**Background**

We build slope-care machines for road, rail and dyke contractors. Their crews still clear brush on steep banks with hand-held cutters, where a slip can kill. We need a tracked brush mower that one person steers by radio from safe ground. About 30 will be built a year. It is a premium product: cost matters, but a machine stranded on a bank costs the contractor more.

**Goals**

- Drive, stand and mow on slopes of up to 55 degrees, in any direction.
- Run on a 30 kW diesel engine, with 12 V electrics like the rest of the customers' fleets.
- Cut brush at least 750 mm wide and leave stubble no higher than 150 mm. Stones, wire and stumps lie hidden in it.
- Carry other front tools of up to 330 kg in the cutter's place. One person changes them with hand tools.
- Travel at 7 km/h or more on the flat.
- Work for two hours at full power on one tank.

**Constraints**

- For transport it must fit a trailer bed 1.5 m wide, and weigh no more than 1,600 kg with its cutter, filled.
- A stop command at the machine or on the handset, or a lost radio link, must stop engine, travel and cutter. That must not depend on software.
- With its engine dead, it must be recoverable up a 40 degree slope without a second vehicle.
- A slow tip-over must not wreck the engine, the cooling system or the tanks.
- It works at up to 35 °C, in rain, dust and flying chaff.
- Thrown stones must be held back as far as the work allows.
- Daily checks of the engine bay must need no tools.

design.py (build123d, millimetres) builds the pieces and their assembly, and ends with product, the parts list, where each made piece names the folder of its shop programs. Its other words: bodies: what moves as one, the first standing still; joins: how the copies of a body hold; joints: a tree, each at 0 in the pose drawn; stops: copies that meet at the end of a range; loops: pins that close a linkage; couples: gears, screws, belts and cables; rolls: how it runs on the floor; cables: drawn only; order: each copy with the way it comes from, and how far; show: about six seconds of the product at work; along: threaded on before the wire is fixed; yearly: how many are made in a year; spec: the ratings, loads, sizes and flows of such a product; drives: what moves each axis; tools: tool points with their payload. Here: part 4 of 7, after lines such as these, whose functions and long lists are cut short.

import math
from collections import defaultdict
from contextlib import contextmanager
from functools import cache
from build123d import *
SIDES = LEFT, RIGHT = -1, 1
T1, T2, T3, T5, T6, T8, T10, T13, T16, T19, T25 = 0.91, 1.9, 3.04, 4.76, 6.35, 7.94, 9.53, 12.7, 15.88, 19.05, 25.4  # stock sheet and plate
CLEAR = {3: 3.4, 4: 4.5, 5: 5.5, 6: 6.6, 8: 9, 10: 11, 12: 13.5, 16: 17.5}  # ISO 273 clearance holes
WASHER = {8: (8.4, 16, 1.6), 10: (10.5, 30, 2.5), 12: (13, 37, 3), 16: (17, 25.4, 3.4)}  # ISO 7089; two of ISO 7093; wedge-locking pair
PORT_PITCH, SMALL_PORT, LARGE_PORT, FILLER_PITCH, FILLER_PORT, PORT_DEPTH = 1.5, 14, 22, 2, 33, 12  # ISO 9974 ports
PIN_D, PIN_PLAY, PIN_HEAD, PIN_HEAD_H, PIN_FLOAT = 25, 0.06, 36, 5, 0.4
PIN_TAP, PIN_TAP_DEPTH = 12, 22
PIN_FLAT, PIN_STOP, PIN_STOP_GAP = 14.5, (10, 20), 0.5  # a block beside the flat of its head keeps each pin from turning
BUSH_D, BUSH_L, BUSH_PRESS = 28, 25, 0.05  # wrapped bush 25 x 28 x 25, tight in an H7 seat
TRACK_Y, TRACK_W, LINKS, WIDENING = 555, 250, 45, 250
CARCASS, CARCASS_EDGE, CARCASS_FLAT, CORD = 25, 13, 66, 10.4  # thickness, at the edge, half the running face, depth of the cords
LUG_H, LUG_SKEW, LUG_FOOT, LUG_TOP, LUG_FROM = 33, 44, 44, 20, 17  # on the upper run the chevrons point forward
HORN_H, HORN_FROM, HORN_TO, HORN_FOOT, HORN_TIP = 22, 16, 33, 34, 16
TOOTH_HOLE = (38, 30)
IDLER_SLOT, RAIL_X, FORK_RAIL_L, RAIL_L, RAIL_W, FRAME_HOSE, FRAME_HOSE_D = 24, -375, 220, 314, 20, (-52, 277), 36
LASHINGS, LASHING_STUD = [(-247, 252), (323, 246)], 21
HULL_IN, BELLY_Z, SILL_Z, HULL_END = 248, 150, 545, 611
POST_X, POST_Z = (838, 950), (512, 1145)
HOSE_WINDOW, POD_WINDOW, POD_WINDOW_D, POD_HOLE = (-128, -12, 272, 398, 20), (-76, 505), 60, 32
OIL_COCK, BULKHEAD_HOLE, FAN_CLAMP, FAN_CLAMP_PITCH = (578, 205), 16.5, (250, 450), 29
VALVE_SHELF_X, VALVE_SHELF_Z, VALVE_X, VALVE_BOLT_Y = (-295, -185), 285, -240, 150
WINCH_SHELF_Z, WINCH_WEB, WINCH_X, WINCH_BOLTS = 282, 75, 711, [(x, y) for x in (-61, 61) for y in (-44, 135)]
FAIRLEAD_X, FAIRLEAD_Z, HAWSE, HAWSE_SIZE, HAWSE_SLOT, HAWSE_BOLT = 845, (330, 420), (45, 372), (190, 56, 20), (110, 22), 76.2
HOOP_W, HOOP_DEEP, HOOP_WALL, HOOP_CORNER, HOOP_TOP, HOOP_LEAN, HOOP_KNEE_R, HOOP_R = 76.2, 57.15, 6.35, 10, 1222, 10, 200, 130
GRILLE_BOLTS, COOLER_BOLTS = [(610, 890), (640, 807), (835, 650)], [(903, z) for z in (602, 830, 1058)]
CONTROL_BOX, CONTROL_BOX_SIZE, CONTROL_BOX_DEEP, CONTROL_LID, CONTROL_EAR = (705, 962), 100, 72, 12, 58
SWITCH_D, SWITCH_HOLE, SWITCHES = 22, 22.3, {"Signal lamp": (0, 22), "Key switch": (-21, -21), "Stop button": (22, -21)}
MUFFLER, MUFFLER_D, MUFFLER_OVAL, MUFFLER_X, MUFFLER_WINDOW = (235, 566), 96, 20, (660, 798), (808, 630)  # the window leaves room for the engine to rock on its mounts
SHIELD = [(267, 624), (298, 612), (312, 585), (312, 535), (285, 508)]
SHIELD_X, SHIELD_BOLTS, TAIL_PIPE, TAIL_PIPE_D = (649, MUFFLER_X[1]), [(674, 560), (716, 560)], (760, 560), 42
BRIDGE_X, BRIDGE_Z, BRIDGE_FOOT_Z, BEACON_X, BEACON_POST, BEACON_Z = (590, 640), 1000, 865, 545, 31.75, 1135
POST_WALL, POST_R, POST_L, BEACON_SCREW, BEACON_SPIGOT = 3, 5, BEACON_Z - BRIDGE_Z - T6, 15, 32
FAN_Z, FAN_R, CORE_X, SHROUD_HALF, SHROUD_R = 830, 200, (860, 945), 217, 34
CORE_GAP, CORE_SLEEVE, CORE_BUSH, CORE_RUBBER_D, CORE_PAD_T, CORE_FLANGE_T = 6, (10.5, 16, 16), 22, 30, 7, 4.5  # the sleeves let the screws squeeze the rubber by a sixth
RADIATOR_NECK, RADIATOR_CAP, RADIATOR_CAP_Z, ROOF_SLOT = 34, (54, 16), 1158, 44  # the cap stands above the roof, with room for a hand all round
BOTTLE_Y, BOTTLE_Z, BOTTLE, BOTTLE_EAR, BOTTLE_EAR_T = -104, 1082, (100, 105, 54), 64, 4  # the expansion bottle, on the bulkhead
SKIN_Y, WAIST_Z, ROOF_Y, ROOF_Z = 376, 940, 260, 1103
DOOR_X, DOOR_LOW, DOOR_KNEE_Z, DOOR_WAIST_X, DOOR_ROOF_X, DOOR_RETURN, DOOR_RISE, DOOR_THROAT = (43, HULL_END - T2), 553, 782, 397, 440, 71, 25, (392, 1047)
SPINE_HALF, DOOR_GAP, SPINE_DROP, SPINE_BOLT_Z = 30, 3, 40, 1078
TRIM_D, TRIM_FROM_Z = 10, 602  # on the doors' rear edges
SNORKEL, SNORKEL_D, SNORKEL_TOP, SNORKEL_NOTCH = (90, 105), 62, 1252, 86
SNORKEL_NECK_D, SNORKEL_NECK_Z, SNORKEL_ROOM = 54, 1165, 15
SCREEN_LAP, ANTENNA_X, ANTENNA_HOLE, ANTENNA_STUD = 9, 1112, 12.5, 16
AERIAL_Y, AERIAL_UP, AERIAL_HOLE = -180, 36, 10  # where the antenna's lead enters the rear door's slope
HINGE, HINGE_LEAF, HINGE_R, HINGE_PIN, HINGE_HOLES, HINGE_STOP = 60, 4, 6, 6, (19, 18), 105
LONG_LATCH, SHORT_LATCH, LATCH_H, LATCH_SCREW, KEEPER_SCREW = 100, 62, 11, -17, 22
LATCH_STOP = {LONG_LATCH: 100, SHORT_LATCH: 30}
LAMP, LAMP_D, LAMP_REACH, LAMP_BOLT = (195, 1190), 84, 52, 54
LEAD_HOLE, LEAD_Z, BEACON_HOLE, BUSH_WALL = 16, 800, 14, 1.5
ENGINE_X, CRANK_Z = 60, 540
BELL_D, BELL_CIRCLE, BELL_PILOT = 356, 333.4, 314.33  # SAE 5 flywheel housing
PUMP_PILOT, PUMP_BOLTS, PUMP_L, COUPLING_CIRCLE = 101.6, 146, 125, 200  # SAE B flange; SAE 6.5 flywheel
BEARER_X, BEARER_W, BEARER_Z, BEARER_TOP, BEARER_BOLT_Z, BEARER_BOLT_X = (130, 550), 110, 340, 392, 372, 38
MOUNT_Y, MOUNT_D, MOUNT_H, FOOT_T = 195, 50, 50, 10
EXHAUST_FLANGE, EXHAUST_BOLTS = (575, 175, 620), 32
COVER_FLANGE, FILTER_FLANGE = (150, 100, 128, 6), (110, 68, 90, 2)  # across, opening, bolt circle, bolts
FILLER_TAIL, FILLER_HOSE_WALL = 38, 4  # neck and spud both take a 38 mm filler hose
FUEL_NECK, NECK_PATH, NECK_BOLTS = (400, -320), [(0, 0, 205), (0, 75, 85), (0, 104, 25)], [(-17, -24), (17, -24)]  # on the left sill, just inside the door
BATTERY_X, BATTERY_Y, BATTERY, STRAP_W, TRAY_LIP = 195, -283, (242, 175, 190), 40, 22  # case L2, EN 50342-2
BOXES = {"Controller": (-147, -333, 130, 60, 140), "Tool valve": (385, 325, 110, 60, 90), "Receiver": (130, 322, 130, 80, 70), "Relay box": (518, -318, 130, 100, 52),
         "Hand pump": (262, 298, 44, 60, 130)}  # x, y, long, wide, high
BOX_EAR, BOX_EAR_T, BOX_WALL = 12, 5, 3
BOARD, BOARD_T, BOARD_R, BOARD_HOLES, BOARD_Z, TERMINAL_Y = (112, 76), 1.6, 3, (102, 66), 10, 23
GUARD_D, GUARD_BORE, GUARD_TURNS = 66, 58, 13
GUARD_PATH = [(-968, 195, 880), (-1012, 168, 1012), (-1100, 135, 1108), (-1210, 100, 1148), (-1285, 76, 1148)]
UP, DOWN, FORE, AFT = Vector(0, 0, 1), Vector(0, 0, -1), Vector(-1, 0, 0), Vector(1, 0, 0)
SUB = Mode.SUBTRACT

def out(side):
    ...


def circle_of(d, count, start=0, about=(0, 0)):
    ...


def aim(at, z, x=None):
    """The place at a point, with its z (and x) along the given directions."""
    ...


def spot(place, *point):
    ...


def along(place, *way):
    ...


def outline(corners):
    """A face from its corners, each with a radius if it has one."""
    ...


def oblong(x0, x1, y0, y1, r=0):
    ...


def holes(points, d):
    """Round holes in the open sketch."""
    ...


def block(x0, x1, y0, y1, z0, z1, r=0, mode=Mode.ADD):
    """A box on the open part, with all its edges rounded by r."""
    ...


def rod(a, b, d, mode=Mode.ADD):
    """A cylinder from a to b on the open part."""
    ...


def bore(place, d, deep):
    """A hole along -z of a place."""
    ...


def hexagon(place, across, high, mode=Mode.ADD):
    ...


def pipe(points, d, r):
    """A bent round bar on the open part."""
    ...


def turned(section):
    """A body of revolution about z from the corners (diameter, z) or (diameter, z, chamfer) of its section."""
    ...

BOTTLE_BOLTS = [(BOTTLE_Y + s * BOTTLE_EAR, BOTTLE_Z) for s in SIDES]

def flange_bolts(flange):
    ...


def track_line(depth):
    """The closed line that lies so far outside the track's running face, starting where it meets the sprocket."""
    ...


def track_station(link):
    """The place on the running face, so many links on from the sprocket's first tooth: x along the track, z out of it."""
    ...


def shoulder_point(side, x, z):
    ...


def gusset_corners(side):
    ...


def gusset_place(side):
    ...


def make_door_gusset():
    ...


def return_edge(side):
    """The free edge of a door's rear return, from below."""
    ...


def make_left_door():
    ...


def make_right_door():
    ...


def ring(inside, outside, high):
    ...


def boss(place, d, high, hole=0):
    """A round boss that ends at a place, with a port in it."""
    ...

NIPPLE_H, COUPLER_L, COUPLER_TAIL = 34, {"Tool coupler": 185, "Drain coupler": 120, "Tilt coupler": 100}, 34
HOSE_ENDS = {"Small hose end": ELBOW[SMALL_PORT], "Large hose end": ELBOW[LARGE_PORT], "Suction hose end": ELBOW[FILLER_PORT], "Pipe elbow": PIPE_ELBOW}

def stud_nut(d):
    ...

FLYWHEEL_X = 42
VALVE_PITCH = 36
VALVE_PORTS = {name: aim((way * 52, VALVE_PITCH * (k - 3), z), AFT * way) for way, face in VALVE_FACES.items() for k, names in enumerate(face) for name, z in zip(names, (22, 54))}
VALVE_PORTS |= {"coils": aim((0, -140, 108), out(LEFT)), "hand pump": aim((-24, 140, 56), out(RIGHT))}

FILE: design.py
@cache
def make_service_valve_block():
    with BuildPart() as valves:
        block(-42, 42, -130, 130, 0, 76, 2)
        block(-20, 20, -VALVE_BOLT_Y - 14, VALVE_BOLT_Y + 14, 0, 10)
        for y in range(-3 * VALVE_PITCH, 4 * VALVE_PITCH, VALVE_PITCH):
            block(-40, 40, y - 16, y + 16, 75, 100, 2)
            for s in SIDES:
                rod((s * 22, y, 99), (s * 22, y, 140), 30)  # coils
        block(-8, 8, -140, 126, 99, 116)  # their plug rail
        for name, port in VALVE_PORTS.items():
            if name != "coils":
                boss(port, 26 if name in "PT" else 19, 12)
        for s in SIDES:
            bore(Pos(0, s * VALVE_BOLT_Y, 10), CLEAR[8], 10)
    return valves.part


def eared_box(name, r):
    """The body of a unit that stands on a sill, with an ear at each end."""
    long, wide, high = BOXES[name][2:]
    block(-long / 2, long / 2, -wide / 2, wide / 2, 0, high, r)
    block(-long / 2 - 2 * BOX_EAR + 3, long / 2 + 2 * BOX_EAR - 3, -14, 14, 0, BOX_EAR_T)
    for s in SIDES:
        bore(Pos(s * (long / 2 + BOX_EAR), 0, BOX_EAR_T), CLEAR[6], BOX_EAR_T)
    return long, wide, high


BOX_PORTS = {"Tool valve": {"A": aim((-20, -40, 60), out(LEFT)), "B": aim((20, -40, 60), out(LEFT)), "coils": aim((-65, 0, 60), FORE)},
             "Controller": {k + 1: Pos(s * 30 + x, y, 162) for k, (s, x, y) in enumerate((s, x, y) for s in SIDES for x in (-19.5, -6.5, 6.5, 19.5) for y in (-7, 7))},
             "Receiver": {"plug": Pos(-36, 0, 84), "stop": Pos(0, 0, 84), "aerial": Pos(36, 0, 84)},
             "Hand pump": {"in": aim((-40, -16, 112), FORE), "out": aim((0, -30, 70), out(LEFT))}}
BATTERY_POSTS = {pole: Pos(s * 92, -55, BATTERY[2] + 18) for pole, s in (("-", 1), ("+", -1))}  # the + post lies away from the fuel cap


@cache
def make_tool_valve():
    with BuildPart() as valve:
        long, wide, high = eared_box("Tool valve", 2)
        add(Pos(18, -8, high - 1) * turned([(0, 0), (26, 0), (26, 22), (88, 48), (88, 165, 22), (16, 165), (16, 180), (0, 180)]))  # accumulator of the float
        hexagon(Pos(-36, 0, high), 24, 26)  # relief valve
        for port in BOX_PORTS["Tool valve"].values():
            boss(port, 20, 12)
    return valve.part


@cache
def make_hand_pump():
    with BuildPart() as pump:  # with the engine dead, a dozen strokes of its knob open both track brakes
        long, wide, high = eared_box("Hand pump", 2)
        add(Pos(0, 0, high - 1) * turned([(0, 0), (28, 0), (28, 14, 1), (10, 14), (10, 44), (44, 48), (44, 62, 5), (0, 62)]))
        add(aim((0, wide / 2 - 1, 70), out(RIGHT)) * turned([(0, 0), (12, 0), (12, 10), (28, 10), (28, 22, 2), (0, 22)]))  # the screw that lets them close again
        boss(BOX_PORTS["Hand pump"]["in"], 15, 20)
        bore(BOX_PORTS["Hand pump"]["out"], SMALL_PORT, PORT_DEPTH)
    return pump.part


@cache
def make_controller():
    with BuildPart() as box:
        long, wide, high = eared_box("Controller", 5)
        for k in range(-4, 5):
            block(12 * k - 1.5, 12 * k + 1.5, -wide / 2 - 6, -wide / 2 + 1, 12, high - 12)
        for s in SIDES:
            block(s * 30 - 26, s * 30 + 26, -14, 14, high - 1, high + 22, 3)  # sealed plugs
    return box.part


@cache
def make_receiver():
    with BuildPart() as box:
        long, wide, high = eared_box("Receiver", 8)
        for port in BOX_PORTS["Receiver"].values():
            boss(port, 18, 15)
    return box.part


BOARD_SPOTS = [(sx * BOARD_HOLES[0] / 2, sy * BOARD_HOLES[1] / 2) for sx in SIDES for sy in SIDES]
LID_SPOTS = [(sx * (BOXES["Relay box"][2] / 2 - 6), sy * (BOXES["Relay box"][3] / 2 - 6)) for sx in SIDES for sy in SIDES]
GLAND_X, GLAND_Z = [-42, -21, 0, 21, 42], 17
BOARD_LEADS = [("J1 +", 0, -2.2, 0), ("J1 -", 0, 2.2, 0), ("J2", 1, 0, 0), ("J5 radio", 2, 0, 2.4), ("J5 engine", 2, 2.1, -1.2), ("J5 winch", 2, -2.1, -1.2),
               ("J4 left", 3, -2.2, 0), ("J4 right", 3, 2.2, 0), ("J3", 4, 0, 0)]  # gland, and the place in it

@cache
def make_relay_box():
    with BuildPart() as box:
        long, wide, high = eared_box("Relay box", 0)
        block(-long / 2 + BOX_WALL, long / 2 - BOX_WALL, -wide / 2 + BOX_WALL, wide / 2 - BOX_WALL, BOX_WALL, high, mode=SUB)
        for spots, d, top, screw in ((BOARD_SPOTS, 8, BOARD_Z, 3), (LID_SPOTS, 10, high, 4)):
            for p in spots:
                rod((*p, 1), (*p, top), d)
                bore(Pos(*p, top), screw, 2.7 * screw)
        for x in GLAND_X:
            hexagon(aim((x, wide / 2, GLAND_Z), out(RIGHT), UP), 16, 14)
            rod((x, wide / 2 - BOX_WALL, GLAND_Z), (x, wide / 2 + 14, GLAND_Z), 9, SUB)
    return box.part


@cache
def make_relay_box_lid():
    long, wide = BOXES["Relay box"][2:4]
    with BuildPart() as lid:
        with BuildSketch():
            RectangleRounded(long, wide, 2)
            holes(LID_SPOTS, CLEAR[4])
        extrude(amount=BOX_WALL)
    return lid.part


@cache
def make_battery():
    long, wide, high = BATTERY
    with BuildPart() as battery:
        block(-long / 2, long / 2, -wide / 2, wide / 2, 0, high, 4)
        for post in BATTERY_POSTS.values():
            boss(post, 34, 19)  # with its clamp and cover
        bore(BATTERY_POSTS["+"], 8, 15)
    return battery.part


FUSE_TONGUE, FUSE_OUTLETS = 4, {name: Pos(x, 0, 30) for name, x in (("starter", 28), ("board", 49), ("relay", 70), ("winch", 108))}


@cache
def make_battery_fuse_box():
    with BuildPart() as box:
        block(-13, 20, -13, 13, 0, FUSE_TONGUE)
        block(17, 81, -14, 14, 0, 30, 2)
        block(76, 126, -20, 14, -12, 30, 4)  # the winch's isolating relay
        bore(Pos(0, 0, FUSE_TONGUE), CLEAR[8], FUSE_TONGUE)
    return box.part


def screwed_on(port, section):
    return turned([(0, -PORT_DEPTH), (port, -PORT_DEPTH, 1), (port, 0), *section])


@cache
def make_oil_filler_cap():
    return screwed_on(FILLER_PORT, [(44, 0), (44, 8), (72, 8, 2), (72, 40, 8), (0, 40)])


@cache
def make_oil_breather():
    with BuildPart() as breather:  # its x points up
        add(screwed_on(LARGE_PORT, [(20, 0), (20, 28), (0, 28)]))
        hexagon(Pos(), LARGE_PORT + 5, 8)
        add(aim((-14, 0, 28), AFT) * turned([(0, 0), (26, 0, 2), (26, 24), (38, 24), (38, 40, 5), (0, 40)]))
    return breather.part


@cache
def make_drain_plug():
    with BuildPart() as plug:
        add(screwed_on(LARGE_PORT, [(27, 0), (27, 4, 0.5), (0, 4)]))
        hexagon(Pos(0, 0, -3.5), 10, 8, SUB)
    return plug.part


@cache
def make_sight_glass():
    with BuildPart() as glass:
        add(screwed_on(FILLER_PORT, [(40, 0), (40, 2), (0, 2)]))
        hexagon(Pos(0, 0, 2), 36, 8)
        bore(Pos(0, 0, 10), 25, 2)
    return glass.part


SENDER_PLUG = Pos(0, 0, 30)


def level_sender(reach):
    with BuildPart() as sender:
        add(screwed_on(LARGE_PORT, [(18, 0), (18, SENDER_PLUG.position.Z, 1), (0, SENDER_PLUG.position.Z)]))
        hexagon(Pos(), LARGE_PORT + 5, 9)
        rod((0, 0, 0), (0, 0, -reach), 16)
    return sender.part


@cache
def make_oil_sender():
    return level_sender(80)


@cache
def make_fuel_sender():
    return level_sender(165)


SPUD_H = 45


@cache
def make_filler_spud():
    with BuildPart() as spud:
        add(screwed_on(FILLER_PORT, [(FILLER_TAIL, 0), (FILLER_TAIL, SPUD_H, 1), (0, SPUD_H)]))
        hexagon(Pos(), 41, 9)
        bore(Pos(0, 0, SPUD_H), 27, SPUD_H + PORT_DEPTH)
    return spud.part


NECK_END = aim(NECK_PATH[-1], Vector(NECK_PATH[-1]) - Vector(NECK_PATH[-2]))


@cache
def make_fuel_filler():
    with BuildPart() as neck:
        pipe(NECK_PATH, FILLER_TAIL, 80)
        add(aim(NECK_PATH[0], Vector(NECK_PATH[0]) - Vector(NECK_PATH[1])) * turned([(0, -2), (60, -2, 2), (60, 24, 4), (0, 24)]))  # cap
        block(-15, 15, 14, 18, 0, NECK_PATH[0][2] - 30)
        block(-27, 27, -34, 18, 0, 4)
        for p in NECK_BOLTS:
            bore(Pos(*p, 4), CLEAR[6], 4)
    return neck.part


COCK_TAIL = 30


@cache
def make_drain_cock():
    with BuildPart() as cock:
        add(turned([(0, -COCK_TAIL), (16, -COCK_TAIL, 1), (16, 0), (22, 0), (22, 44), (18, 44), (18, 56, 1), (0, 56)]))
        hexagon(Pos(), 24, 8)
        rod((0, 0, 24), (0, 20, 24), 10)
        block(-20, 20, 18, 22, 19, 29)
    return cock.part


@cache
def make_drain_cock_nut():
    return stud_nut(16)


CLAMP_H, CLAMP_AXIS = 29, 13.5


@cache
def make_twin_hose_clamp():
    with BuildPart() as clamp:
        block(-15, 15, -26.5, 26.5, 0, CLAMP_H, 2)
        bore(Pos(0, 0, CLAMP_H), CLEAR[8], CLAMP_H)
        for s in SIDES:
            rod((-15, s * FAN_CLAMP_PITCH / 2, CLAMP_AXIS), (15, s * FAN_CLAMP_PITCH / 2, CLAMP_AXIS), 12, SUB)
    return clamp.part


FILTER_PORT, FILTER_EAR, DIP_PIPE = aim((50, 0, 17), AFT), 6, 250


@cache
def make_return_filter():
    with BuildPart() as unit:
        with BuildSketch():
            Circle(40)
            SlotCenterToCenter(FILTER_FLANGE[2], 20, rotation=90)
            holes(flange_bolts(FILTER_FLANGE), CLEAR[6])
        extrude(amount=FILTER_EAR)
        add(turned([(0, -DIP_PIPE), (25, -DIP_PIPE), (25, -130), (66, -130, 4), (66, 0), (70, 0), (70, 38, 4), (0, 38)]))  # its dip pipe ends below the oil's level
        boss(FILTER_PORT, 28, 24)
    return unit.part


WINCH_AXIS_Z, WINCH_DRUM, WINCH_DRUM_D, WINCH_SHAFT, ROPE_D = 82, (-28, 118), 90, 30, 7  # over its wound rope
WINCH_AXIS = Pos(0, 0, WINCH_AXIS_Z) * Rot(-90, 0, 0)
WINCH_POSTS = {pole: Pos(0, y, WINCH_AXIS_Z + 55) for pole, y in (("+", -165), ("-", -130), ("control", -95))}


@cache
def make_winch():
    with BuildPart() as winch:
        add(WINCH_AXIS * turned([(0, -190), (86, -190, 6), (86, -60), (124, -60, 3), (124, WINCH_DRUM[0]), (WINCH_SHAFT, WINCH_DRUM[0]), (WINCH_SHAFT, WINCH_DRUM[1]), (124, WINCH_DRUM[1]),
                                 (124, 222, 4), (70, 222), (66, 228), (0, 228)]))
        for x, z in circle_of(114, 6)[1:3]:  # tie bars
            rod((x, WINCH_DRUM[0] - 1, WINCH_AXIS_Z + z), (x, WINCH_DRUM[1] + 1, WINCH_AXIS_Z + z), 8)
        for _, y in WINCH_BOLTS[:2]:
            block(-72, 72, y - 13, y + 13, 0, 10)
            block(-30, 30, y - 13, y + 13, 0, 40)
        for post in WINCH_POSTS.values():
            boss(post, 18, 16)
        for p in WINCH_BOLTS:
            bore(Pos(*p, 10), CLEAR[10], 10)
        for x, z in circle_of(104, 10):
            rod((x, 220, WINCH_AXIS_Z + z), (x, 225, WINCH_AXIS_Z + z), 8)
        pipe([(0, 190, WINCH_AXIS_Z + 55), (0, 190, WINCH_AXIS_Z + 95), (-45, 190, WINCH_AXIS_Z + 102)], 11, 14)  # clutch lever
    return winch.part


@cache
def make_winch_drum():
    a, b = WINCH_DRUM[0] + 0.3, WINCH_DRUM[1] - 0.3
    with BuildPart() as drum:
        add(WINCH_AXIS * turned([(WINCH_SHAFT + 0.1, a), (104, a), (104, a + 4), (WINCH_DRUM_D, a + 4), (WINCH_DRUM_D, b - 4), (104, b - 4), (104, b), (WINCH_SHAFT + 0.1, b)]))
    return drum.part


HAWSE_SEAT, STOPPER = 10, (52, 26, 14)  # the stopper's diameter and length, and its nose in the hawse


@cache
def make_hawse():
    long, wide, high = HAWSE_SIZE
    with BuildPart() as hawse:
        with BuildSketch():
            SlotOverall(long, wide)
            SlotOverall(*HAWSE_SLOT, mode=SUB)
        extrude(amount=high)
        fillet(hawse.faces().sort_by(Axis.Z)[-1].inner_wires()[0].edges(), 10)
        for s in SIDES:
            bore(Pos(s * HAWSE_BOLT, 0, high), CLEAR[10], high)
            bore(Pos(s * HAWSE_BOLT, 0, high), 18, high - HAWSE_SEAT)
    return hawse.part


@cache
def make_winch_hook():
    (d, long, nose), neck = STOPPER, HAWSE_SLOT[1] - 1
    with BuildPart() as hook:  # the rope runs through its stopper and draws it against the hawse
        add(turned([(0, -nose), (neck, -nose, 3), (neck, 0), (d, 0, 2), (d, long, 8), (0, long)]))
        pipe([(0, 0, 20), (0, 0, 52), (-22, 0, 72), (-22, 0, 112), (22, 0, 112), (22, 0, 74)], 14, 18)
        rod((0, 0, -nose), (0, 0, long), ROPE_D + 0.2, SUB)
    return hook.part


# ---------------------------------------------------------------- bought: engine and cooling

def in_engine(x, y, z):
    return x - ENGINE_X, y, z - CRANK_Z


ENGINE_FEET = [in_engine(x, s * MOUNT_Y, BEARER_Z + MOUNT_H) for x in BEARER_X for s in SIDES]
BELL_HOLES = [aim((0, *p), FORE) for p in circle_of(BELL_CIRCLE, 8, 22.5)]
FLYWHEEL_HOLES = [aim((FLYWHEEL_X, *p), FORE) for p in circle_of(COUPLING_CIRCLE, 6)]
EXHAUST_HOLES = [aim(Vector(in_engine(*EXHAUST_FLANGE)) + UP * (s * EXHAUST_BOLTS), out(RIGHT)) for s in SIDES]
CYLINDERS_X = [205, 300, 395]
ENGINE_PORTS = {"top hose": aim((485, 120, 440), UP), "bottom hose": aim((560, -70, 130), AFT), "fuel feed": aim((175, -160, 140), DOWN), "fuel return": aim((210, -160, 140), DOWN),
                "starter": aim((250, 190, 92), AFT), "earth": aim((270, -122, 232), out(LEFT)), "loom": aim((420, -205, 175), out(LEFT)), "stop": aim((470, -205, 160), out(LEFT)),
                "drain": aim((370, -126, -160), out(LEFT))}


@cache
def make_diesel_engine():
    x, y, z = in_engine(*EXHAUST_FLANGE)
    with BuildPart() as engine:
        rod((0, 0, 0), (100, 0, 0), BELL_D)  # flywheel housing
        block(90, 500, -112, 112, -90, 272, 8)
        block(95, 500, -135, 135, -92, 60, 20)
        block(130, 450, -120, 120, -190, -70, 18)  # sump
        block(112, 482, -100, 100, 264, 362, 8)  # head
        block(136, 470, -62, 62, 340, 428, 20)  # valve cover
        rod((420, 0, 420), (420, 0, 446), 46)
        block(492, 532, -150, 120, -60, 220, 14)  # timing case
        for at in CYLINDERS_X:
            block(at - 8, at + 8, -66, 66, 350, 432, 3)
            rod((at, -82, 355), (at, -82, 398), 20)  # injectors and their lines
            rod((at, 95, 305), (at, 135, 305), 42)
        for k, at in enumerate(CYLINDERS_X):
            pipe([(340 + 35 * k, -165, 195), (340 + 35 * k, -165, 350), (at + 12, -125 - 9 * k, 395 + 3 * k), (at, -82, 391)], 6, 14)
        block(315, 500, -200, -108, 80, 200, 12)  # injection pump, with the stop solenoid
        for name, d in (("loom", 22), ("stop", 30), ("drain", 24), ("earth", 18)):
            boss(ENGINE_PORTS[name], d, 15)
        block(150, 440, -146, -94, 272, 330, 14)  # inlet manifold
        rod((110, -160, 245), (110, -160, 355), 76)  # fuel filter, above the battery
        block(95, 130, -165, -95, 327, 354)
        block(160, 225, -172, -105, 140, 185, 6)  # lift pump
        rod((235, -130, 10), (235, -140 - 2, 10), 90)
        rod((395, -172, -45), (525, -172, -45), 108)  # alternator
        rod((185, 138, 305), (415, 138, 305), 50)  # exhaust manifold
        rod((215, 175, 345), (345, 175, 345), 56)  # turbocharger
        for at, d in ((215, 112), (295, 96)):
            rod((at, 175, 345), (at + 42, 175, 345), d)
        pipe([(340, 175, 345), (x - 60, 175, 345), (x - 60, 150, z + 110), (x, 140, z + 60), (x, 140, z - 10)], 40, 28)
        block(x - 22, x + 22, 118, y, z - EXHAUST_BOLTS - 13, z + EXHAUST_BOLTS + 13, 3)
        rod((90, 172, 30), (280, 172, 30), 88)  # starter
        rod((110, 190, 92), (250, 190, 92), 46)
        pipe([(470, 60, 330), (485, 120, 380), (485, 120, 440)], 40, 30)  # thermostat outlet
        rod((525, -70, 130), (560, -70, 130), 40)
        for foot in ENGINE_FEET:
            at, side = foot[0], math.copysign(1, foot[1])
            block(at - 28, at + 28, *sorted((side * 95, foot[1] + side * 24)), foot[2], foot[2] + FOOT_T)
            block(at - 28, at + 28, *sorted((side * 95, side * 130)), foot[2], -40)
            bore(Pos(*foot) * Pos(0, 0, FOOT_T), CLEAR[10], FOOT_T)
        rod((0, 0, 0), (85, 0, 0), BELL_PILOT, SUB)
        rod((0, 0, 0), (540, 0, 0), 50.1, SUB)
        for hole in BELL_HOLES:
            bore(hole, 10, 22)
        for hole in EXHAUST_HOLES:
            bore(hole, 8, 16)
    return engine.part


@cache
def make_crankshaft():
    with BuildPart() as crank:
        add(Rot(0, 90, 0) * turned([(0, FLYWHEEL_X), (290, FLYWHEEL_X, 2), (290, 84.8), (50, 84.8), (50, 532.2), (110, 532.2), (110, 536), (96, 541), (110, 546), (110, 550), (0, 550)]))
        for hole in FLYWHEEL_HOLES:
            bore(hole, 8, 16)
    return crank.part


@cache
def make_air_cleaner():
    (x, y, top), neck = in_engine(*SNORKEL, SNORKEL_TOP), SNORKEL_NECK_Z - CRANK_Z
    with BuildPart() as cleaner:
        add(Pos(56, 0, 432) * Rot(-90, 0, 0) * turned([(0, -150), (140, -150, 12), (140, -80), (146, -80), (146, -66), (136, -66), (136, 150, 8), (0, 150)]))
        add(Pos(x, y) * turned([(0, 450), (SNORKEL_NECK_D, 450), (SNORKEL_NECK_D, neck), (SNORKEL_D, neck), (SNORKEL_D, top - 60), (SNORKEL_D + 4, top - 14), (SNORKEL_D + 14, top - 10), (SNORKEL_D + 14, top, 2),
                                (SNORKEL_D - 8, top), (SNORKEL_D - 8, top - 60), (0, top - 60)]))
        pipe([(56, 140, 432), (56, 200, 432), (120, 175, 345), (214.9, 175, 345)], 46, 34)  # to the turbocharger
        block(40, 72, -20, 20, BELL_D / 2, 375)
    return cleaner.part


@cache
def make_engine_mount():
    return turned([(0, 12), (10, 12), (10, 0), (MOUNT_D, 0), (MOUNT_D, 3), (MOUNT_D - 6, MOUNT_H / 2), (MOUNT_D, MOUNT_H - 3), (MOUNT_D, MOUNT_H), (10, MOUNT_H), (10, MOUNT_H - 12), (0, MOUNT_H - 12)])


SHIELD_HOLES = [aim((x, SHIELD[2][0], z), out(RIGHT)) for x, z in SHIELD_BOLTS]


@cache
def make_muffler():
    (y, z), (x, flange_y, flange_z) = MUFFLER, EXHAUST_FLANGE
    with BuildPart() as muffler:
        with BuildSketch(Plane.YZ.offset(MUFFLER_X[0])):
            with Locations((y - MUFFLER_OVAL / 2, z)):
                SlotCenterToCenter(MUFFLER_OVAL, MUFFLER_D)
        extrude(amount=MUFFLER_X[1] - MUFFLER_X[0])
        chamfer(muffler.faces().filter_by(Axis.X).edges(), 4)
        block(x - 22, x + 22, flange_y, flange_y + 8, flange_z - EXHAUST_BOLTS - 13, flange_z + EXHAUST_BOLTS + 13)
        pipe([(x, flange_y + 2, flange_z), (x, y - MUFFLER_OVAL, flange_z), (MUFFLER_X[0] + 25, y - MUFFLER_OVAL, z + 15)], 36, 24)
        tail, reach = aim((TAIL_PIPE[0], y, TAIL_PIPE[1]), out(RIGHT), DOWN), SHIELD[2][0] + 22 - y
        for d, mode in ((TAIL_PIPE_D - 7, Mode.ADD), (TAIL_PIPE_D - 11, SUB)):  # the tail pipe's domed end turns the gas down
            add(tail * Solid.revolve(Plane.XZ * outline([(0, 0), (d / 2, 0), (d / 2, reach + d / 2, d / 2 - 0.5), (0, reach + d / 2)]), 360, Axis.Z), mode=mode)
        add(tail * Solid.make_box(TAIL_PIPE_D, TAIL_PIPE_D, TAIL_PIPE_D, Plane(origin=(3, -TAIL_PIPE_D / 2, reach - 10))), mode=SUB)
        for hole in SHIELD_HOLES:
            boss(hole, 18, 40)
            bore(hole, 8, 18)
        for s in SIDES:
            bore(aim((x, flange_y + 8, flange_z + s * EXHAUST_BOLTS), out(RIGHT)), CLEAR[8], 8)
    return muffler.part


CORE_Z, SHROUD_X = (POST_Z[0] + 13, POST_Z[1] - 20), 805
CORE_HALF, CORE_TAP = HULL_IN - CORE_GAP, 25
COOLER_HOLES = [aim((x, s * CORE_HALF, z), out(s)) for s in SIDES for x, z in COOLER_BOLTS]
COOLER_PORTS = {"top hose": aim((835, 120, 1098), FORE), "bottom hose": aim((835, -70, 552), FORE), "oil in": aim((835, -222, 575), FORE), "oil out": aim((835, -205, 1098), FORE)}
COOLER_STUBS = {name: 40 if "hose" in name else 30 for name in COOLER_PORTS}
OVERFLOW = {"neck": aim((COOLER_BOLTS[0][0] - 32, 0, RADIATOR_CAP_Z - 6), FORE), "bottle": aim((775, BOTTLE_Y - 26, BOTTLE_Z + BOTTLE[2] / 2 + 10), out(RIGHT)) * Pos(0, 0, 28)}
FAN_PORTS = {name: aim((700, -40, FAN_Z + s * 18), out(LEFT)) for name, s in zip("BA", SIDES)}  # away from the exhaust


@cache
def make_cooler_core():
    (x0, x1), (z0, z1) = CORE_X, CORE_Z
    with BuildPart() as core:  # radiator and oil cooler, side by side in one frame
        block(x0, x1, -CORE_HALF, CORE_HALF, z0, z1)
        for k in range(-11, 12):
            block(x0, x1, 19 * k - 5, 19 * k + 5, z0 + 55, z1 - 55, mode=SUB)
        cap, (d, high) = Pos(COOLER_BOLTS[0][0], 0, RADIATOR_CAP_Z), RADIATOR_CAP
        add(cap * turned([(0, z1 - RADIATOR_CAP_Z), (RADIATOR_NECK, z1 - RADIATOR_CAP_Z), (RADIATOR_NECK, 0), (d, 0), (d, high, 3), (0, high)]))
        add(cap * Solid.extrude(outline(oblong(-8, 8, -d / 2 - 10, d / 2 + 10, 5)), UP * (high - 5)))  # the cap's ears
        boss(OVERFLOW["neck"], 8, 18)
        for name, port in COOLER_PORTS.items():
            boss(port, COOLER_STUBS[name], 27)
        bore(COOLER_PORTS["oil in"], LARGE_PORT, PORT_DEPTH)
        for hole in COOLER_HOLES:
            bore(hole, 10, CORE_TAP)
    return core.part


@cache
def make_cooler_pad():
    return ring(CORE_SLEEVE[1], CORE_RUBBER_D, CORE_PAD_T)


@cache
def make_cooler_bush():
    return turned([(CORE_SLEEVE[1], 1 - T6), (CORE_BUSH, 1 - T6, 0.5), (CORE_BUSH, 0), (CORE_RUBBER_D, 0), (CORE_RUBBER_D, CORE_FLANGE_T), (CORE_SLEEVE[1], CORE_FLANGE_T)])


@cache
def make_cooler_sleeve():
    return ring(*CORE_SLEEVE)


@cache
def make_fan_shroud():
    x0 = CORE_X[0]
    with BuildPart() as shroud:
        rod((SHROUD_X - 25, 0, FAN_Z), (x0, 0, FAN_Z), 2 * FAN_R + 18)
        for wall, mode in ((0, Mode.ADD), (3, SUB)):
            with BuildSketch(Plane.YZ.offset(x0)):
                with Locations((0, FAN_Z)):
                    RectangleRounded(2 * (SHROUD_HALF - wall), 2 * (SHROUD_HALF - wall), SHROUD_R - wall)
            extrude(amount=SHROUD_X + 22 + wall - x0, mode=mode)
        rod((SHROUD_X - 25, 0, FAN_Z), (x0, 0, FAN_Z), 2 * FAN_R + 12, SUB)
        for y, z in circle_of(2 * FAN_R + 14, 4, 45):  # spider
            pipe([(SHROUD_X - 20, y, FAN_Z + z), (SHROUD_X - 45, y, FAN_Z + z), (SHROUD_X - 45, y / 8, FAN_Z + z / 8)], 10, 12)
        for r in range(FAN_R - 4, 40, -13):  # finger guard
            add(aim((SHROUD_X - 42, 0, FAN_Z), AFT) * ring(2 * r - 3, 2 * r + 3, 7))
        block(670, SHROUD_X - 38, -34, 34, FAN_Z - 42, FAN_Z + 42, 12)  # gear motor
        for port in FAN_PORTS.values():
            boss(port, 20, 10)
        rod((720, 0, FAN_Z), (SHROUD_X, 0, FAN_Z), 18.1, SUB)
        rod((700, 0, FAN_Z), (720, 0, FAN_Z), 36.1, SUB)
    return shroud.part


@cache
def make_fan():
    with BuildPart() as fan:
        add(Pos(0, 0, FAN_Z) * Rot(0, 90, 0) * turned([(0, 700.1), (36, 700.1), (36, 719.9), (18, 719.9), (18, SHROUD_X - 26), (120, SHROUD_X - 26, 5), (120, SHROUD_X + 22, 5), (0, SHROUD_X + 22)]))
        blade = Solid.extrude(outline([(-22, 50), (22, 50), (40, FAN_R - 4, 14), (-40, FAN_R - 4, 14)]), UP * 4)
        for k in range(7):
            add(Pos(SHROUD_X - 2, 0, FAN_Z) * Rot(360 * k / 7, 0, 0) * Rot(0, 58, 0) * blade)
    return fan.part


@cache
def make_expansion_bottle():
    (long, wide, high), cap = BOTTLE, spot(OVERFLOW["bottle"], 0, 0, -28)
    with BuildPart() as bottle:
        block(FAIRLEAD_X - long, FAIRLEAD_X, BOTTLE_Y - wide / 2, BOTTLE_Y + wide / 2, BOTTLE_Z - high / 2, BOTTLE_Z + high / 2, 10)
        block(FAIRLEAD_X - BOTTLE_EAR_T, FAIRLEAD_X, BOTTLE_Y - BOTTLE_EAR - 9, BOTTLE_Y + BOTTLE_EAR + 9, BOTTLE_Z - 12, BOTTLE_Z + 12)
        rod(cap + DOWN * 12, cap + UP * 8, 36)
        boss(OVERFLOW["bottle"], 8, 14)
        for p in BOTTLE_BOLTS:
            bore(aim((FAIRLEAD_X, *p), AFT), CLEAR[6], BOTTLE_EAR_T)
    return bottle.part


TEE_DROP, TEE_END = aim((762, -222, 432), DOWN), aim((655, -222, 575), FORE)


@cache
def make_cooler_tee():
    port = COOLER_PORTS["oil in"]
    with BuildPart() as tee:
        rod(spot(port, 0, 0, 1 - PORT_DEPTH), TEE_END.position, LARGE_PORT)
        rod((TEE_DROP.position.X, -222, 575), TEE_DROP.position, 24)
        for run in (0, 38, 98, 145):
            hexagon(port * Pos(0, 0, run), 27, 16)
        for run in (0, 90):
            hexagon(TEE_DROP * Pos(0, 0, -run - 18), 27, 18)
        rod(spot(TEE_DROP, 0, 0, -9), spot(TEE_DROP, 0, 0, -9) + Vector(-55, 0, 6), 12)
    return tee.part


# ---------------------------------------------------------------- bought: tracks and fittings

@cache
def make_rubber_track():
    half, mid = TRACK_W / 2, track_station(0)
    section = [(-CARCASS_FLAT, 0), (CARCASS_FLAT, 0), (half, CARCASS - CARCASS_EDGE), (half, CARCASS), (-half, CARCASS), (-half, CARCASS - CARCASS_EDGE)]
    lug = lambda s, wide, z, inset: Wire.make_polygon([(LUG_SKEW * (k - 0.5) + d * wide / 2, s * y, z) for k, y, d in ((0, LUG_FROM + inset, -1), (0, LUG_FROM + inset, 1), (1, half - 1 - inset, 1), (1, half - 1 - inset, -1))])
    horn = lambda s, long, z, inset: Wire.make_polygon([(x * long / 2, s * y, z) for x, y in ((-1, HORN_FROM + inset), (1, HORN_FROM + inset), (1, HORN_TO - inset), (-1, HORN_TO - inset))])
    lugs = {s: Solid.make_loft([lug(s, LUG_FOOT + 6, CARCASS - 10, 0), lug(s, LUG_TOP, CARCASS + LUG_H + 4, 8)], ruled=True) for s in SIDES}
    horns = {s: Solid.make_loft([horn(s, HORN_FOOT, 6, 0), horn(s, HORN_TIP, -HORN_H, 2)], ruled=True) for s in SIDES}
    hole = Solid.make_box(*TOOTH_HOLE, 2 * CARCASS, Plane(origin=(-TOOTH_HOLE[0] / 2, -TOOTH_HOLE[1] / 2, -CARCASS / 2)))
    with BuildPart() as track:
        add(Solid.sweep(Face(Wire.make_polygon([spot(mid, 0, y, z) for y, z in section])), Wire(track_line(0))))
        add([track_station(k + 0.5 + 0.25 * s) * lugs[s] for k in range(LINKS) for s in SIDES] + [track_station(k + 0.5) * horns[s] for k in range(LINKS) for s in SIDES])
        add([track_station(k) * hole for k in range(LINKS)], mode=SUB)
        add(Pos(0, -TRACK_W, 0) * Solid.extrude(Face(Wire(track_line(CARCASS + LUG_H))), out(1) * (2 * TRACK_W)), mode=Mode.INTERSECT)
    return track.part


@cache
def make_lashing_swivel():
    with BuildPart() as swivel:
        add(turned([(0, -LASHING_STUD), (12, -LASHING_STUD, 0.6), (12, 0), (38, 0), (38, 8, 2), (0, 8)]))
        block(-11, 11, -17, 17, 6, 34, 4)
        rod((-11, 0, 20), (11, 0, 20), 13.2, SUB)
    return swivel.part


@cache
def make_lashing_ring():
    path = Wire((Pos(0, 0, 20) * outline([(-27, 0, 10), (27, 0, 10), (27, -58, 26), (-27, -58, 26)])).edges())
    with BuildPart() as loop:
        add(Solid.sweep(Face(Wire.make_circle(6.5, Plane(origin=path @ 0, z_dir=path % 0))), path))
    return loop.part


def hinge_leaf(way, knuckles):
    step = HINGE / 5
    with BuildPart() as leaf:
        block(*sorted((way * (HINGE_R + 0.3), way * HINGE / 2)), -HINGE / 2, HINGE / 2, 0, HINGE_LEAF)
        for k in knuckles:
            y0, y1 = (k - 2.5) * step + 0.1 * (way > 0), (k - 1.5) * step - 0.1 * (way > 0)
            rod((0, y0, HINGE_R), (0, y1, HINGE_R), 2 * HINGE_R - 0.4)
            block(*sorted((way * 2, way * (HINGE_R + 1))), y0, y1, 0, HINGE_LEAF)
            if way < 0:  # the open leaf stops on these
                add(Pos(0, y0, HINGE_R) * Rot(0, -HINGE_STOP, 0) * Solid.make_box(HINGE_R + 3, y1 - y0, 4, Plane(origin=(0, 0, HINGE_LEAF - HINGE_R))))
        rod((0, -HINGE / 2, HINGE_R), (0, HINGE / 2, HINGE_R), HINGE_PIN + 0.1 * (way > 0), SUB if way > 0 else Mode.ADD)
        with Locations(*[(way * HINGE_HOLES[0], s * HINGE_HOLES[1], HINGE_LEAF) for s in SIDES]):
            CounterSinkHole(CLEAR[5] / 2, 2.24 * 5 / 2, HINGE_LEAF, 90)
    return leaf.part


@cache
def make_fixed_hinge_leaf():
    return hinge_leaf(-1, (0, 2, 4))


@cache
def make_moving_hinge_leaf():
    return hinge_leaf(1, (1, 3))


def latch_bracket(stop):
    with BuildPart() as bracket:
        block(LATCH_SCREW - 6, 7, -10, 10, 0, 2)
        for s in SIDES:
            block(-7, 7, *sorted((s * 7.2, s * 10)), 0, LATCH_H + 7)
        rod((0, -10, LATCH_H), (0, 10, LATCH_H), 5)
        add(Pos(0, -10, LATCH_H) * Rot(0, -stop, 0) * Solid.make_box(4, 20, 2, Plane(origin=(7.2, 0, 5))))  # the open handle lies on this bar
        for s in SIDES:
            add(Pos(0, s * 8.6 - 1.4, LATCH_H) * Rot(0, -stop, 0) * Solid.make_box(9, 2.8, 5, Plane(origin=(2, 0, 2))))
        bore(Pos(LATCH_SCREW, 0, 2), CLEAR[5], 2)
    return bracket.part


@cache
def make_latch_bracket():
    return latch_bracket(LATCH_STOP[LONG_LATCH])


@cache
def make_door_latch_bracket():
    return latch_bracket(LATCH_STOP[SHORT_LATCH])


def latch_handle(reach, grip):
    with BuildPart() as handle:
        rod((0, -7, LATCH_H), (0, 7, LATCH_H), 14)
        rod((0, 0, LATCH_H), (reach + grip / 2, 0, LATCH_H), 10)
        with Locations((reach, 0, LATCH_H)):
            Sphere(9)
        block(reach + grip / 2 - 7, reach + grip / 2 + 7, -grip / 2, grip / 2, LATCH_H - 7, LATCH_H + 8, 5)
        rod((0, -7, LATCH_H), (0, 7, LATCH_H), 5.1, SUB)
    return handle.part


@cache
def make_long_latch_handle():
    return latch_handle(LONG_LATCH, 56)


@cache
def make_short_latch_handle():
    return latch_handle(SHORT_LATCH, 36)


@cache
def make_latch_keeper():
    with BuildPart() as keeper:
        block(-KEEPER_SCREW + 2, 0.3, -10, 10, 0, 2)
        block(-2.2, 0.3, -10, 10, 0, LATCH_H + 8)
        block(-3, 1, -5.1, 5.1, LATCH_H - 5, LATCH_H + 8, mode=SUB)
        bore(Pos(-KEEPER_SCREW + 8, 0, 2), CLEAR[5], 2)
    return keeper.part


@cache
def make_work_lamp():
    with BuildPart() as lamp:
        add(turned([(0, 0), (26, 0), (26, 22), (LAMP_D - 18, 22), (LAMP_D, 44), (LAMP_D, LAMP_REACH + 26, 2), (LAMP_D - 8, LAMP_REACH + 26),
                    (LAMP_D - 8, LAMP_REACH + 23), (LAMP_D - 4, LAMP_REACH + 23), (LAMP_D - 4, LAMP_REACH + 20), (0, LAMP_REACH + 20)]))  # the bezel is rolled over the lens
        block(-12, 12, -LAMP_BOLT - 12, 13, 0, 4)
        for k in range(-3, 4):  # cooling fins
            block(11 * k - 3, 11 * k + 3, -LAMP_D, LAMP_D, 22.5, 46, mode=SUB)
        rod((0, 0, 20), (0, 0, 50), 48)
        bore(Pos(0, -LAMP_BOLT, 4), CLEAR[6], 4)
    return lamp.part


@cache
def make_work_lamp_lens():
    return turned([(0, LAMP_REACH + 20), (LAMP_D - 4, LAMP_REACH + 20), (LAMP_D - 4, LAMP_REACH + 23), (LAMP_D - 8, LAMP_REACH + 23), (LAMP_D - 8, LAMP_REACH + 30, 3), (0, LAMP_REACH + 32)])


def beacon_bayonet():
    return turned([(0, 28), (96, 28), (96, 33), (88, 33), (88, 38), (0, 38)])


@cache
def make_beacon_base():
    inside = BEACON_POST - 2 * POST_WALL - 0.3
    with BuildPart() as base:
        with BuildSketch():
            Ellipse(78, 66)
        with BuildSketch(Plane.XY.offset(10)):
            Ellipse(78, 66)
        with BuildSketch(Plane.XY.offset(38)):
            Ellipse(66, 55)
        loft(ruled=True)
        add(beacon_bayonet(), mode=SUB)
        block(-inside / 2, inside / 2, -inside / 2, inside / 2, -BEACON_SPIGOT, 3, 2.5)  # spigot in the post
        bore(aim((-inside / 2, 0, -BEACON_SCREW), FORE), 6.2, 8)
    return base.part


@cache
def make_beacon_lens():
    with BuildPart() as lens:
        with BuildSketch(Plane.XY.offset(38)):
            Ellipse(64, 53)
        with BuildSketch(Plane.XY.offset(96)):
            Ellipse(59, 48)
        loft()
        fillet(lens.edges().sort_by(Axis.Z)[-1], 7)
        add(beacon_bayonet())
    return lens.part


@cache
def make_antenna():
    return turned([(0, -ANTENNA_STUD), (12, -ANTENNA_STUD, 0.6), (12, 0), (26, 0), (26, 5, 2), (17, 8), (15, 62, 4), (0, 62)])


@cache
def make_antenna_nut():
    return stud_nut(12)


CONTROL_SCREWS = [(s * (CONTROL_BOX_SIZE / 2 - 8), s * (CONTROL_BOX_SIZE / 2 - 8)) for s in SIDES]
CONTROL_FACE, CONTACT_L, CONTROL_EAR_T = 9, 47, 7


@cache
def make_control_box():
    half, top = CONTROL_BOX_SIZE / 2, CONTROL_FACE - CONTROL_LID
    with BuildPart() as box:
        with BuildSketch(Plane.XY.offset(top)):
            RectangleRounded(2 * half, 2 * half, 5)
        extrude(amount=-CONTROL_BOX_DEEP)
        block(-CONTROL_EAR - 6, CONTROL_EAR + 6, -10, 10, -CONTROL_EAR_T, top)
        block(-half + BOX_WALL, half - BOX_WALL, -half + BOX_WALL, half - BOX_WALL, top - CONTROL_BOX_DEEP + BOX_WALL, top, mode=SUB)
        for p in CONTROL_SCREWS:
            rod((*p, top), (*p, top - CONTROL_BOX_DEEP + 1), 12)
            bore(Pos(*p, top), 4, 14)
        rod((0, 0, top - CONTROL_BOX_DEEP), (0, 0, top - CONTROL_BOX_DEEP - 14), 20)  # gland
        rod((0, 0, top - CONTROL_BOX_DEEP + BOX_WALL), (0, 0, top - CONTROL_BOX_DEEP - 14), 9, SUB)
        for s in SIDES:
            block(*sorted((s * (half + 2), s * (CONTROL_EAR + 6))), -10, 10, top - 1, 0)
            bore(Pos(s * CONTROL_EAR, 0, 0), CLEAR[5], CONTROL_EAR_T)
    return box.part


@cache
def make_control_box_lid():
    half = CONTROL_BOX_SIZE / 2
    with BuildPart() as lid:
        with BuildSketch(Plane.XY.offset(CONTROL_FACE)):
            RectangleRounded(2 * half, 2 * half, 5)
        extrude(amount=-CONTROL_LID)
        block(-half + 14, half - 14, -half + 3, half - 3, CONTROL_FACE - CONTROL_LID, CONTROL_FACE - BOX_WALL, mode=SUB)
        block(-half + 3, half - 3, -half + 14, half - 14, CONTROL_FACE - CONTROL_LID, CONTROL_FACE - BOX_WALL, mode=SUB)
        for x, y in SWITCHES.values():
            bore(Pos(x, y, CONTROL_FACE), SWITCH_HOLE, CONTROL_LID)
        for p in CONTROL_SCREWS:
            bore(Pos(*p, CONTROL_FACE), CLEAR[4], CONTROL_LID)
            bore(Pos(*p, CONTROL_FACE), 8, 4)
    return lid.part


def panel_device(head):
    return turned([(0, -CONTACT_L), (SWITCH_D - 2, -CONTACT_L, 1), (SWITCH_D - 2, -16), (SWITCH_D, -16, 0.5), (SWITCH_D, 0), (29, 0), *head])


@cache
def make_signal_lamp():
    return panel_device([(29, 12, 3), (0, 14)])


@cache
def make_stop_button():
    return panel_device([(29, 11), (20, 11), (20, 20), (40, 22), (40, 35, 4), (0, 39)])


@cache
def make_key_switch():
    with BuildPart() as switch:
        add(panel_device([(29, 14, 2), (17, 14), (17, 17), (0, 17)]))
        block(-1.5, 1.5, -11, 11, 16, 42, 1)
    return switch.part


@cache
def make_panel_nut():
    return ring(SWITCH_D, 29, 7)


FITTING_BACK = 28


@cache
def make_fan_switch():
    return turned([(0, -FITTING_BACK), (10, -FITTING_BACK, 1), (10, -16), (12, -16, 0.5), (12, 0), (18, 0), (18, 5, 1), (11, 7), (6, 26, 2), (0, 26)])  # in its rubber boot


@cache
def make_fan_switch_nut():
    return stud_nut(12)


@cache
def make_service_socket():
    return turned([(0, -FITTING_BACK), (SWITCH_D - 2, -FITTING_BACK, 1), (SWITCH_D - 2, -16), (SWITCH_D, -16, 0.5), (SWITCH_D, 0), (32, 0), (32, 4), (28, 4), (28, 22, 2), (0, 22)])  # with its cap on


def cable_bush(hole, sheet):
    """Pushed into its hole, up to its head at z = 0; its lip snaps out behind the sheet."""
    return turned([(hole - 2 * BUSH_WALL, -sheet - 2.5), (hole - 0.6, -sheet - 2.5), (hole + 1.2, -sheet - 0.3), (hole, -sheet - 0.3), (hole, 0), (hole + 5, 0), (hole + 5, 2, 1), (hole - 2 * BUSH_WALL, 2, 1)])


@cache
def make_beacon_grommet():
    return cable_bush(BEACON_HOLE, T6)


@cache
def make_aerial_grommet():
    return cable_bush(AERIAL_HOLE, T2)


@cache
def make_hoop_grommet():
    return cable_bush(LEAD_HOLE, HOOP_WALL)


@cache
def make_flank_grommet():
    return cable_bush(POD_HOLE, T5)


@cache
def make_cheek_grommet():
    return cable_bush(POD_WINDOW_D, T6)


@cache
def make_frame_grommet():
    return cable_bush(FRAME_HOSE_D, T16)


@cache
def make_window_grommet():
    with BuildPart() as edging:
        for grow, start, long, mode in ((0, 0, -T6 - 1, Mode.ADD), (5, 0, 2, Mode.ADD), (-BUSH_WALL, 2, -T6 - 3, SUB)):
            with BuildSketch(Plane.XY.offset(start)):
                RectangleRounded(HOSE_WINDOW[1] - HOSE_WINDOW[0] + 2 * grow, HOSE_WINDOW[3] - HOSE_WINDOW[2] + 2 * grow, HOSE_WINDOW[4] + grow)
            extrude(amount=long, mode=mode)
    return edging.part

def door_trim(side, door):
    """Pushed on the door's rear edge, from above its latch round the throat to the roof."""
    (x, y, _), *notch = return_edge(side)
    _, waist_in, throat = gusset_corners(side)
    edge = [(x, y, TRIM_FROM_Z), *notch, (x, waist_in[1], DOOR_KNEE_Z + DOOR_RISE), waist_in, throat, shoulder_point(side, DOOR_ROOF_X, ROOF_Z), (DOOR_ROOF_X, side * (SPINE_HALF + 2 * DOOR_GAP), ROOF_Z)]
    with BuildPart() as trim:
        pipe(edge, TRIM_D, TRIM_D)
        add(door, mode=SUB)
        add(gusset_place(side) * make_door_gusset(), mode=SUB)
    return trim.part


@cache
def make_left_door_trim():
    return door_trim(LEFT, make_left_door())


@cache
def make_right_door_trim():
    return door_trim(RIGHT, make_right_door())


@cache
def make_hose_guard():
    path = Edge.make_spline([Vector(p) for p in GUARD_PATH])
    station = lambda f, lean=0: Plane(origin=path @ f, z_dir=(path % f).rotate(Axis.Y, lean), x_dir=(path % f).rotate(Axis.Y, lean).cross(out(1)))
    with BuildPart() as guard:
        add(Solid.sweep(Face(Wire.make_circle(GUARD_D / 2, station(0)), [Wire.make_circle(GUARD_BORE / 2, station(0))]), Wire([path])))
        for k in range(1, GUARD_TURNS):  # the gaps of the spiral
            add(station(k / GUARD_TURNS, 12) * Solid.make_box(2 * GUARD_D, 1.4 * GUARD_D, 5, Plane(origin=(-1.6 * GUARD_D, -0.7 * GUARD_D, -2.5))), mode=SUB)
    return guard.part


# ---------------------------------------------------------------- putting it together

places, bodies, joins, order = defaultdict(list), {"hull": []}, [], []
benches, carriers = [order], ["hull"]


def copy(name, place, body=None):
    places[name].append(place)
    bodies.setdefault(body or carriers[-1], []).append(f"{name}-{len(places[name])}")
    return f"{name}-{len(places[name])}"


def step(copies, way, travel):
    """way: the direction that they come from, or a list of straight moves from their place outward."""
    route = {"path": [list(Vector(move)) for move in way]} if isinstance(way, list) else {"from": list(Vector(way).normalized()), "travel": travel}
    benches[-1].append({"put": copies} | (route if benches[-1] else {}))


def put(name, place, way=UP, travel=300, body=None, **fastenings):
    """One copy, or one for each place of a list, brought in from `way`; weld=, press=, snap= and glue= list what it is joined to."""
    copies = [copy(name, p, body) for p in (place if isinstance(place, list) else [place])]
    step(copies, way, travel)
    joins.extend([c, other, kind] for kind, others in fastenings.items() for other in others for c in copies)
    return copies if isinstance(place, list) else copies[0]


def unit(parts, way=UP, travel=300):
    """The parts (name, place, body) of one bought unit, which come in together."""
    copies = [copy(*part) for part in parts]
    step(copies, way, travel)
    return copies


@contextmanager
def aside(name, way, travel, body=None):
    """What is put in here is built on a bench of its own, and then brought in as one."""
    benches.append([])
    carriers.append(body or carriers[-1])
    yield
    order.append({"group": name, "steps": benches.pop()})
    carriers.pop()
    step([f"@{name}"], way, travel)


@contextmanager
def on(body):
    carriers.append(body)
    yield
    carriers.pop()


def screwed_in(name, spots, travel, body=None, then=()):
    """Each spot's z points the way that the piece comes from; then: the moves that lead on out, where that way is short."""
    ways = defaultdict(list)
    for place in spots:
        ways[tuple(round(c, 4) + 0 for c in along(place, 0, 0, 1))].append(place)
    return [c for way, group in ways.items() for c in put(name, group, [Vector(way) * travel, *then] if then else way, travel, body)]


def screws(kind, d, long, spots, washer=False, nut=0, body=None, travel=0, then=()):
    """Screws on the given faces, with a washer under the head, or a lock nut so far below the face. Those that go into tapped metal are set with thread locker."""
    if washer:
        screwed_in(f"Washer M{d}", spots, 10, body)
    copies = screwed_in(f"{kind} M{d}x{long}", [p * Pos(0, 0, WASHER[d][2] if washer else 0) for p in spots], travel or long + 2, body, then)
    if nut:
        screwed_in(f"Nut M{d}", [p * Pos(0, 0, -nut) * Rot(180, 0, 0) for p in spots], travel or long - nut + 2, body)
    return copies


def weld_nuts(d, spots, piece):
    """Behind the given faces."""
    joins.extend([nut, piece, "weld"] for nut in screwed_in(f"Weld nut M{d}", [p * Rot(180, 0, 0) for p in spots], 40))


def raised(spots, high):
    return [p * Pos(0, 0, high) for p in spots]


def on_side(side, y, points):
    """Places on a face that looks out to one side."""
    return [aim((x, side * y, z), out(side), AFT) for x, z in points]


def pinned(name, span, place, body=None):
    """A pivot pin whose head lies at the place, with its grease nipple, and the washer and bolt at its tip."""
    label = put(name, place, along(place, 0, 0, 1), span + 10, body)
    screws("Bolt", PIN_TAP, 20, [place * Pos(0, 0, -span - PIN_FLOAT) * Rot(180, 0, 0)], washer=True, body=body)
    screwed_in("Grease nipple", raised([place], PIN_HEAD_H), 8, body)
    return label


def pin_stops(heads, lug, name="Pin stop"):
    """Welded beside the places of pins' heads."""
    put(name, [head * Pos(PIN_FLAT + PIN_STOP_GAP + PIN_STOP[0] / 2, 0) for head in heads], along(heads[0], 0, 0, 1), 30, weld=[lug])


def bushes(place, long, boss):
    """Wrapped bushes in the ends of a boss."""
    if long < 2 * BUSH_L:
        return put("Pivot bush", place * Pos(0, 0, -BUSH_L / 2), along(place, 0, 0, 1), 40, press=[boss])
    for end in (place, place * Rot(180, 0, 0)):
        put("Pivot bush", end * Pos(0, 0, long / 2 - 1 - BUSH_L), along(end, 0, 0, 1), 40, press=[boss])


def hose_end(name, port, toward, body=None):
    """A hose end on a port; gives the point and the direction in which its hose leaves."""
    up = along(port, 0, 0, 1)
    place = aim(port.position, up, Vector(toward) - up * Vector(toward).dot(up))
    put(name, place, up, 20, body)
    _, high, reach, _ = HOSE_ENDS[name]
    return body or carriers[-1], spot(place, reach, 0, high), along(place, 1, 0, 0), False


def ports(owner, place, spots, body="hull", bare=True):
    """Notes where hoses and cables end on a unit; bare: the hose end isn't drawn there."""
    ends.update({f"{owner} {name}": (body, (place * p).position, along(place * p, 0, 0, 1), bare) for name, p in spots.items()})


def couplers(name, x, spots, then=()):
    """In a plate whose front lies at x, with their nuts behind it."""
    put(name, [aim((x, *p), FORE) for p in spots], FORE, 50)
    screwed_in(f"{name} nut", [aim((x + T6, *p), AFT) for p in spots], COUPLER_TAIL - 2, then=then)
    for line, p in zip("AB", spots):
        ports(f"{name.lower()} {line}", aim((x, *p), FORE), {"outer": Pos(0, 0, COUPLER_L[name]), "inner": aim((0, 0, -COUPLER_TAIL), DOWN)})


def turned_to(side):
    """Puts a piece that is drawn for the right side on either side."""
    return Rot(0, 0, 90 - 90 * side)


def hinge(name, parent, child, at, axis, **more):
    joints.append({"name": name, "type": "hinge", "on": parent, "moves": child, "at": list(at), "axis": list(axis), **more})


def slide(name, parent, child, at, axis, **more):
    joints.append({"name": name, "type": "slide", "on": parent, "moves": child, "at": list(at), "axis": list(axis), **more})


def drive(joint, by, rated, peak, speed, brake=False):
    drives.append({"joint": joint, "by": by, "rated": rated, "peak": peak, "speed": speed, "brake": brake})


joints, stops, loops, couples, drives, wheels, ends = [], [], [], [], [], [], {}
ACROSS, ALONG_Y = out(RIGHT), Rot(-90, 0, 0)
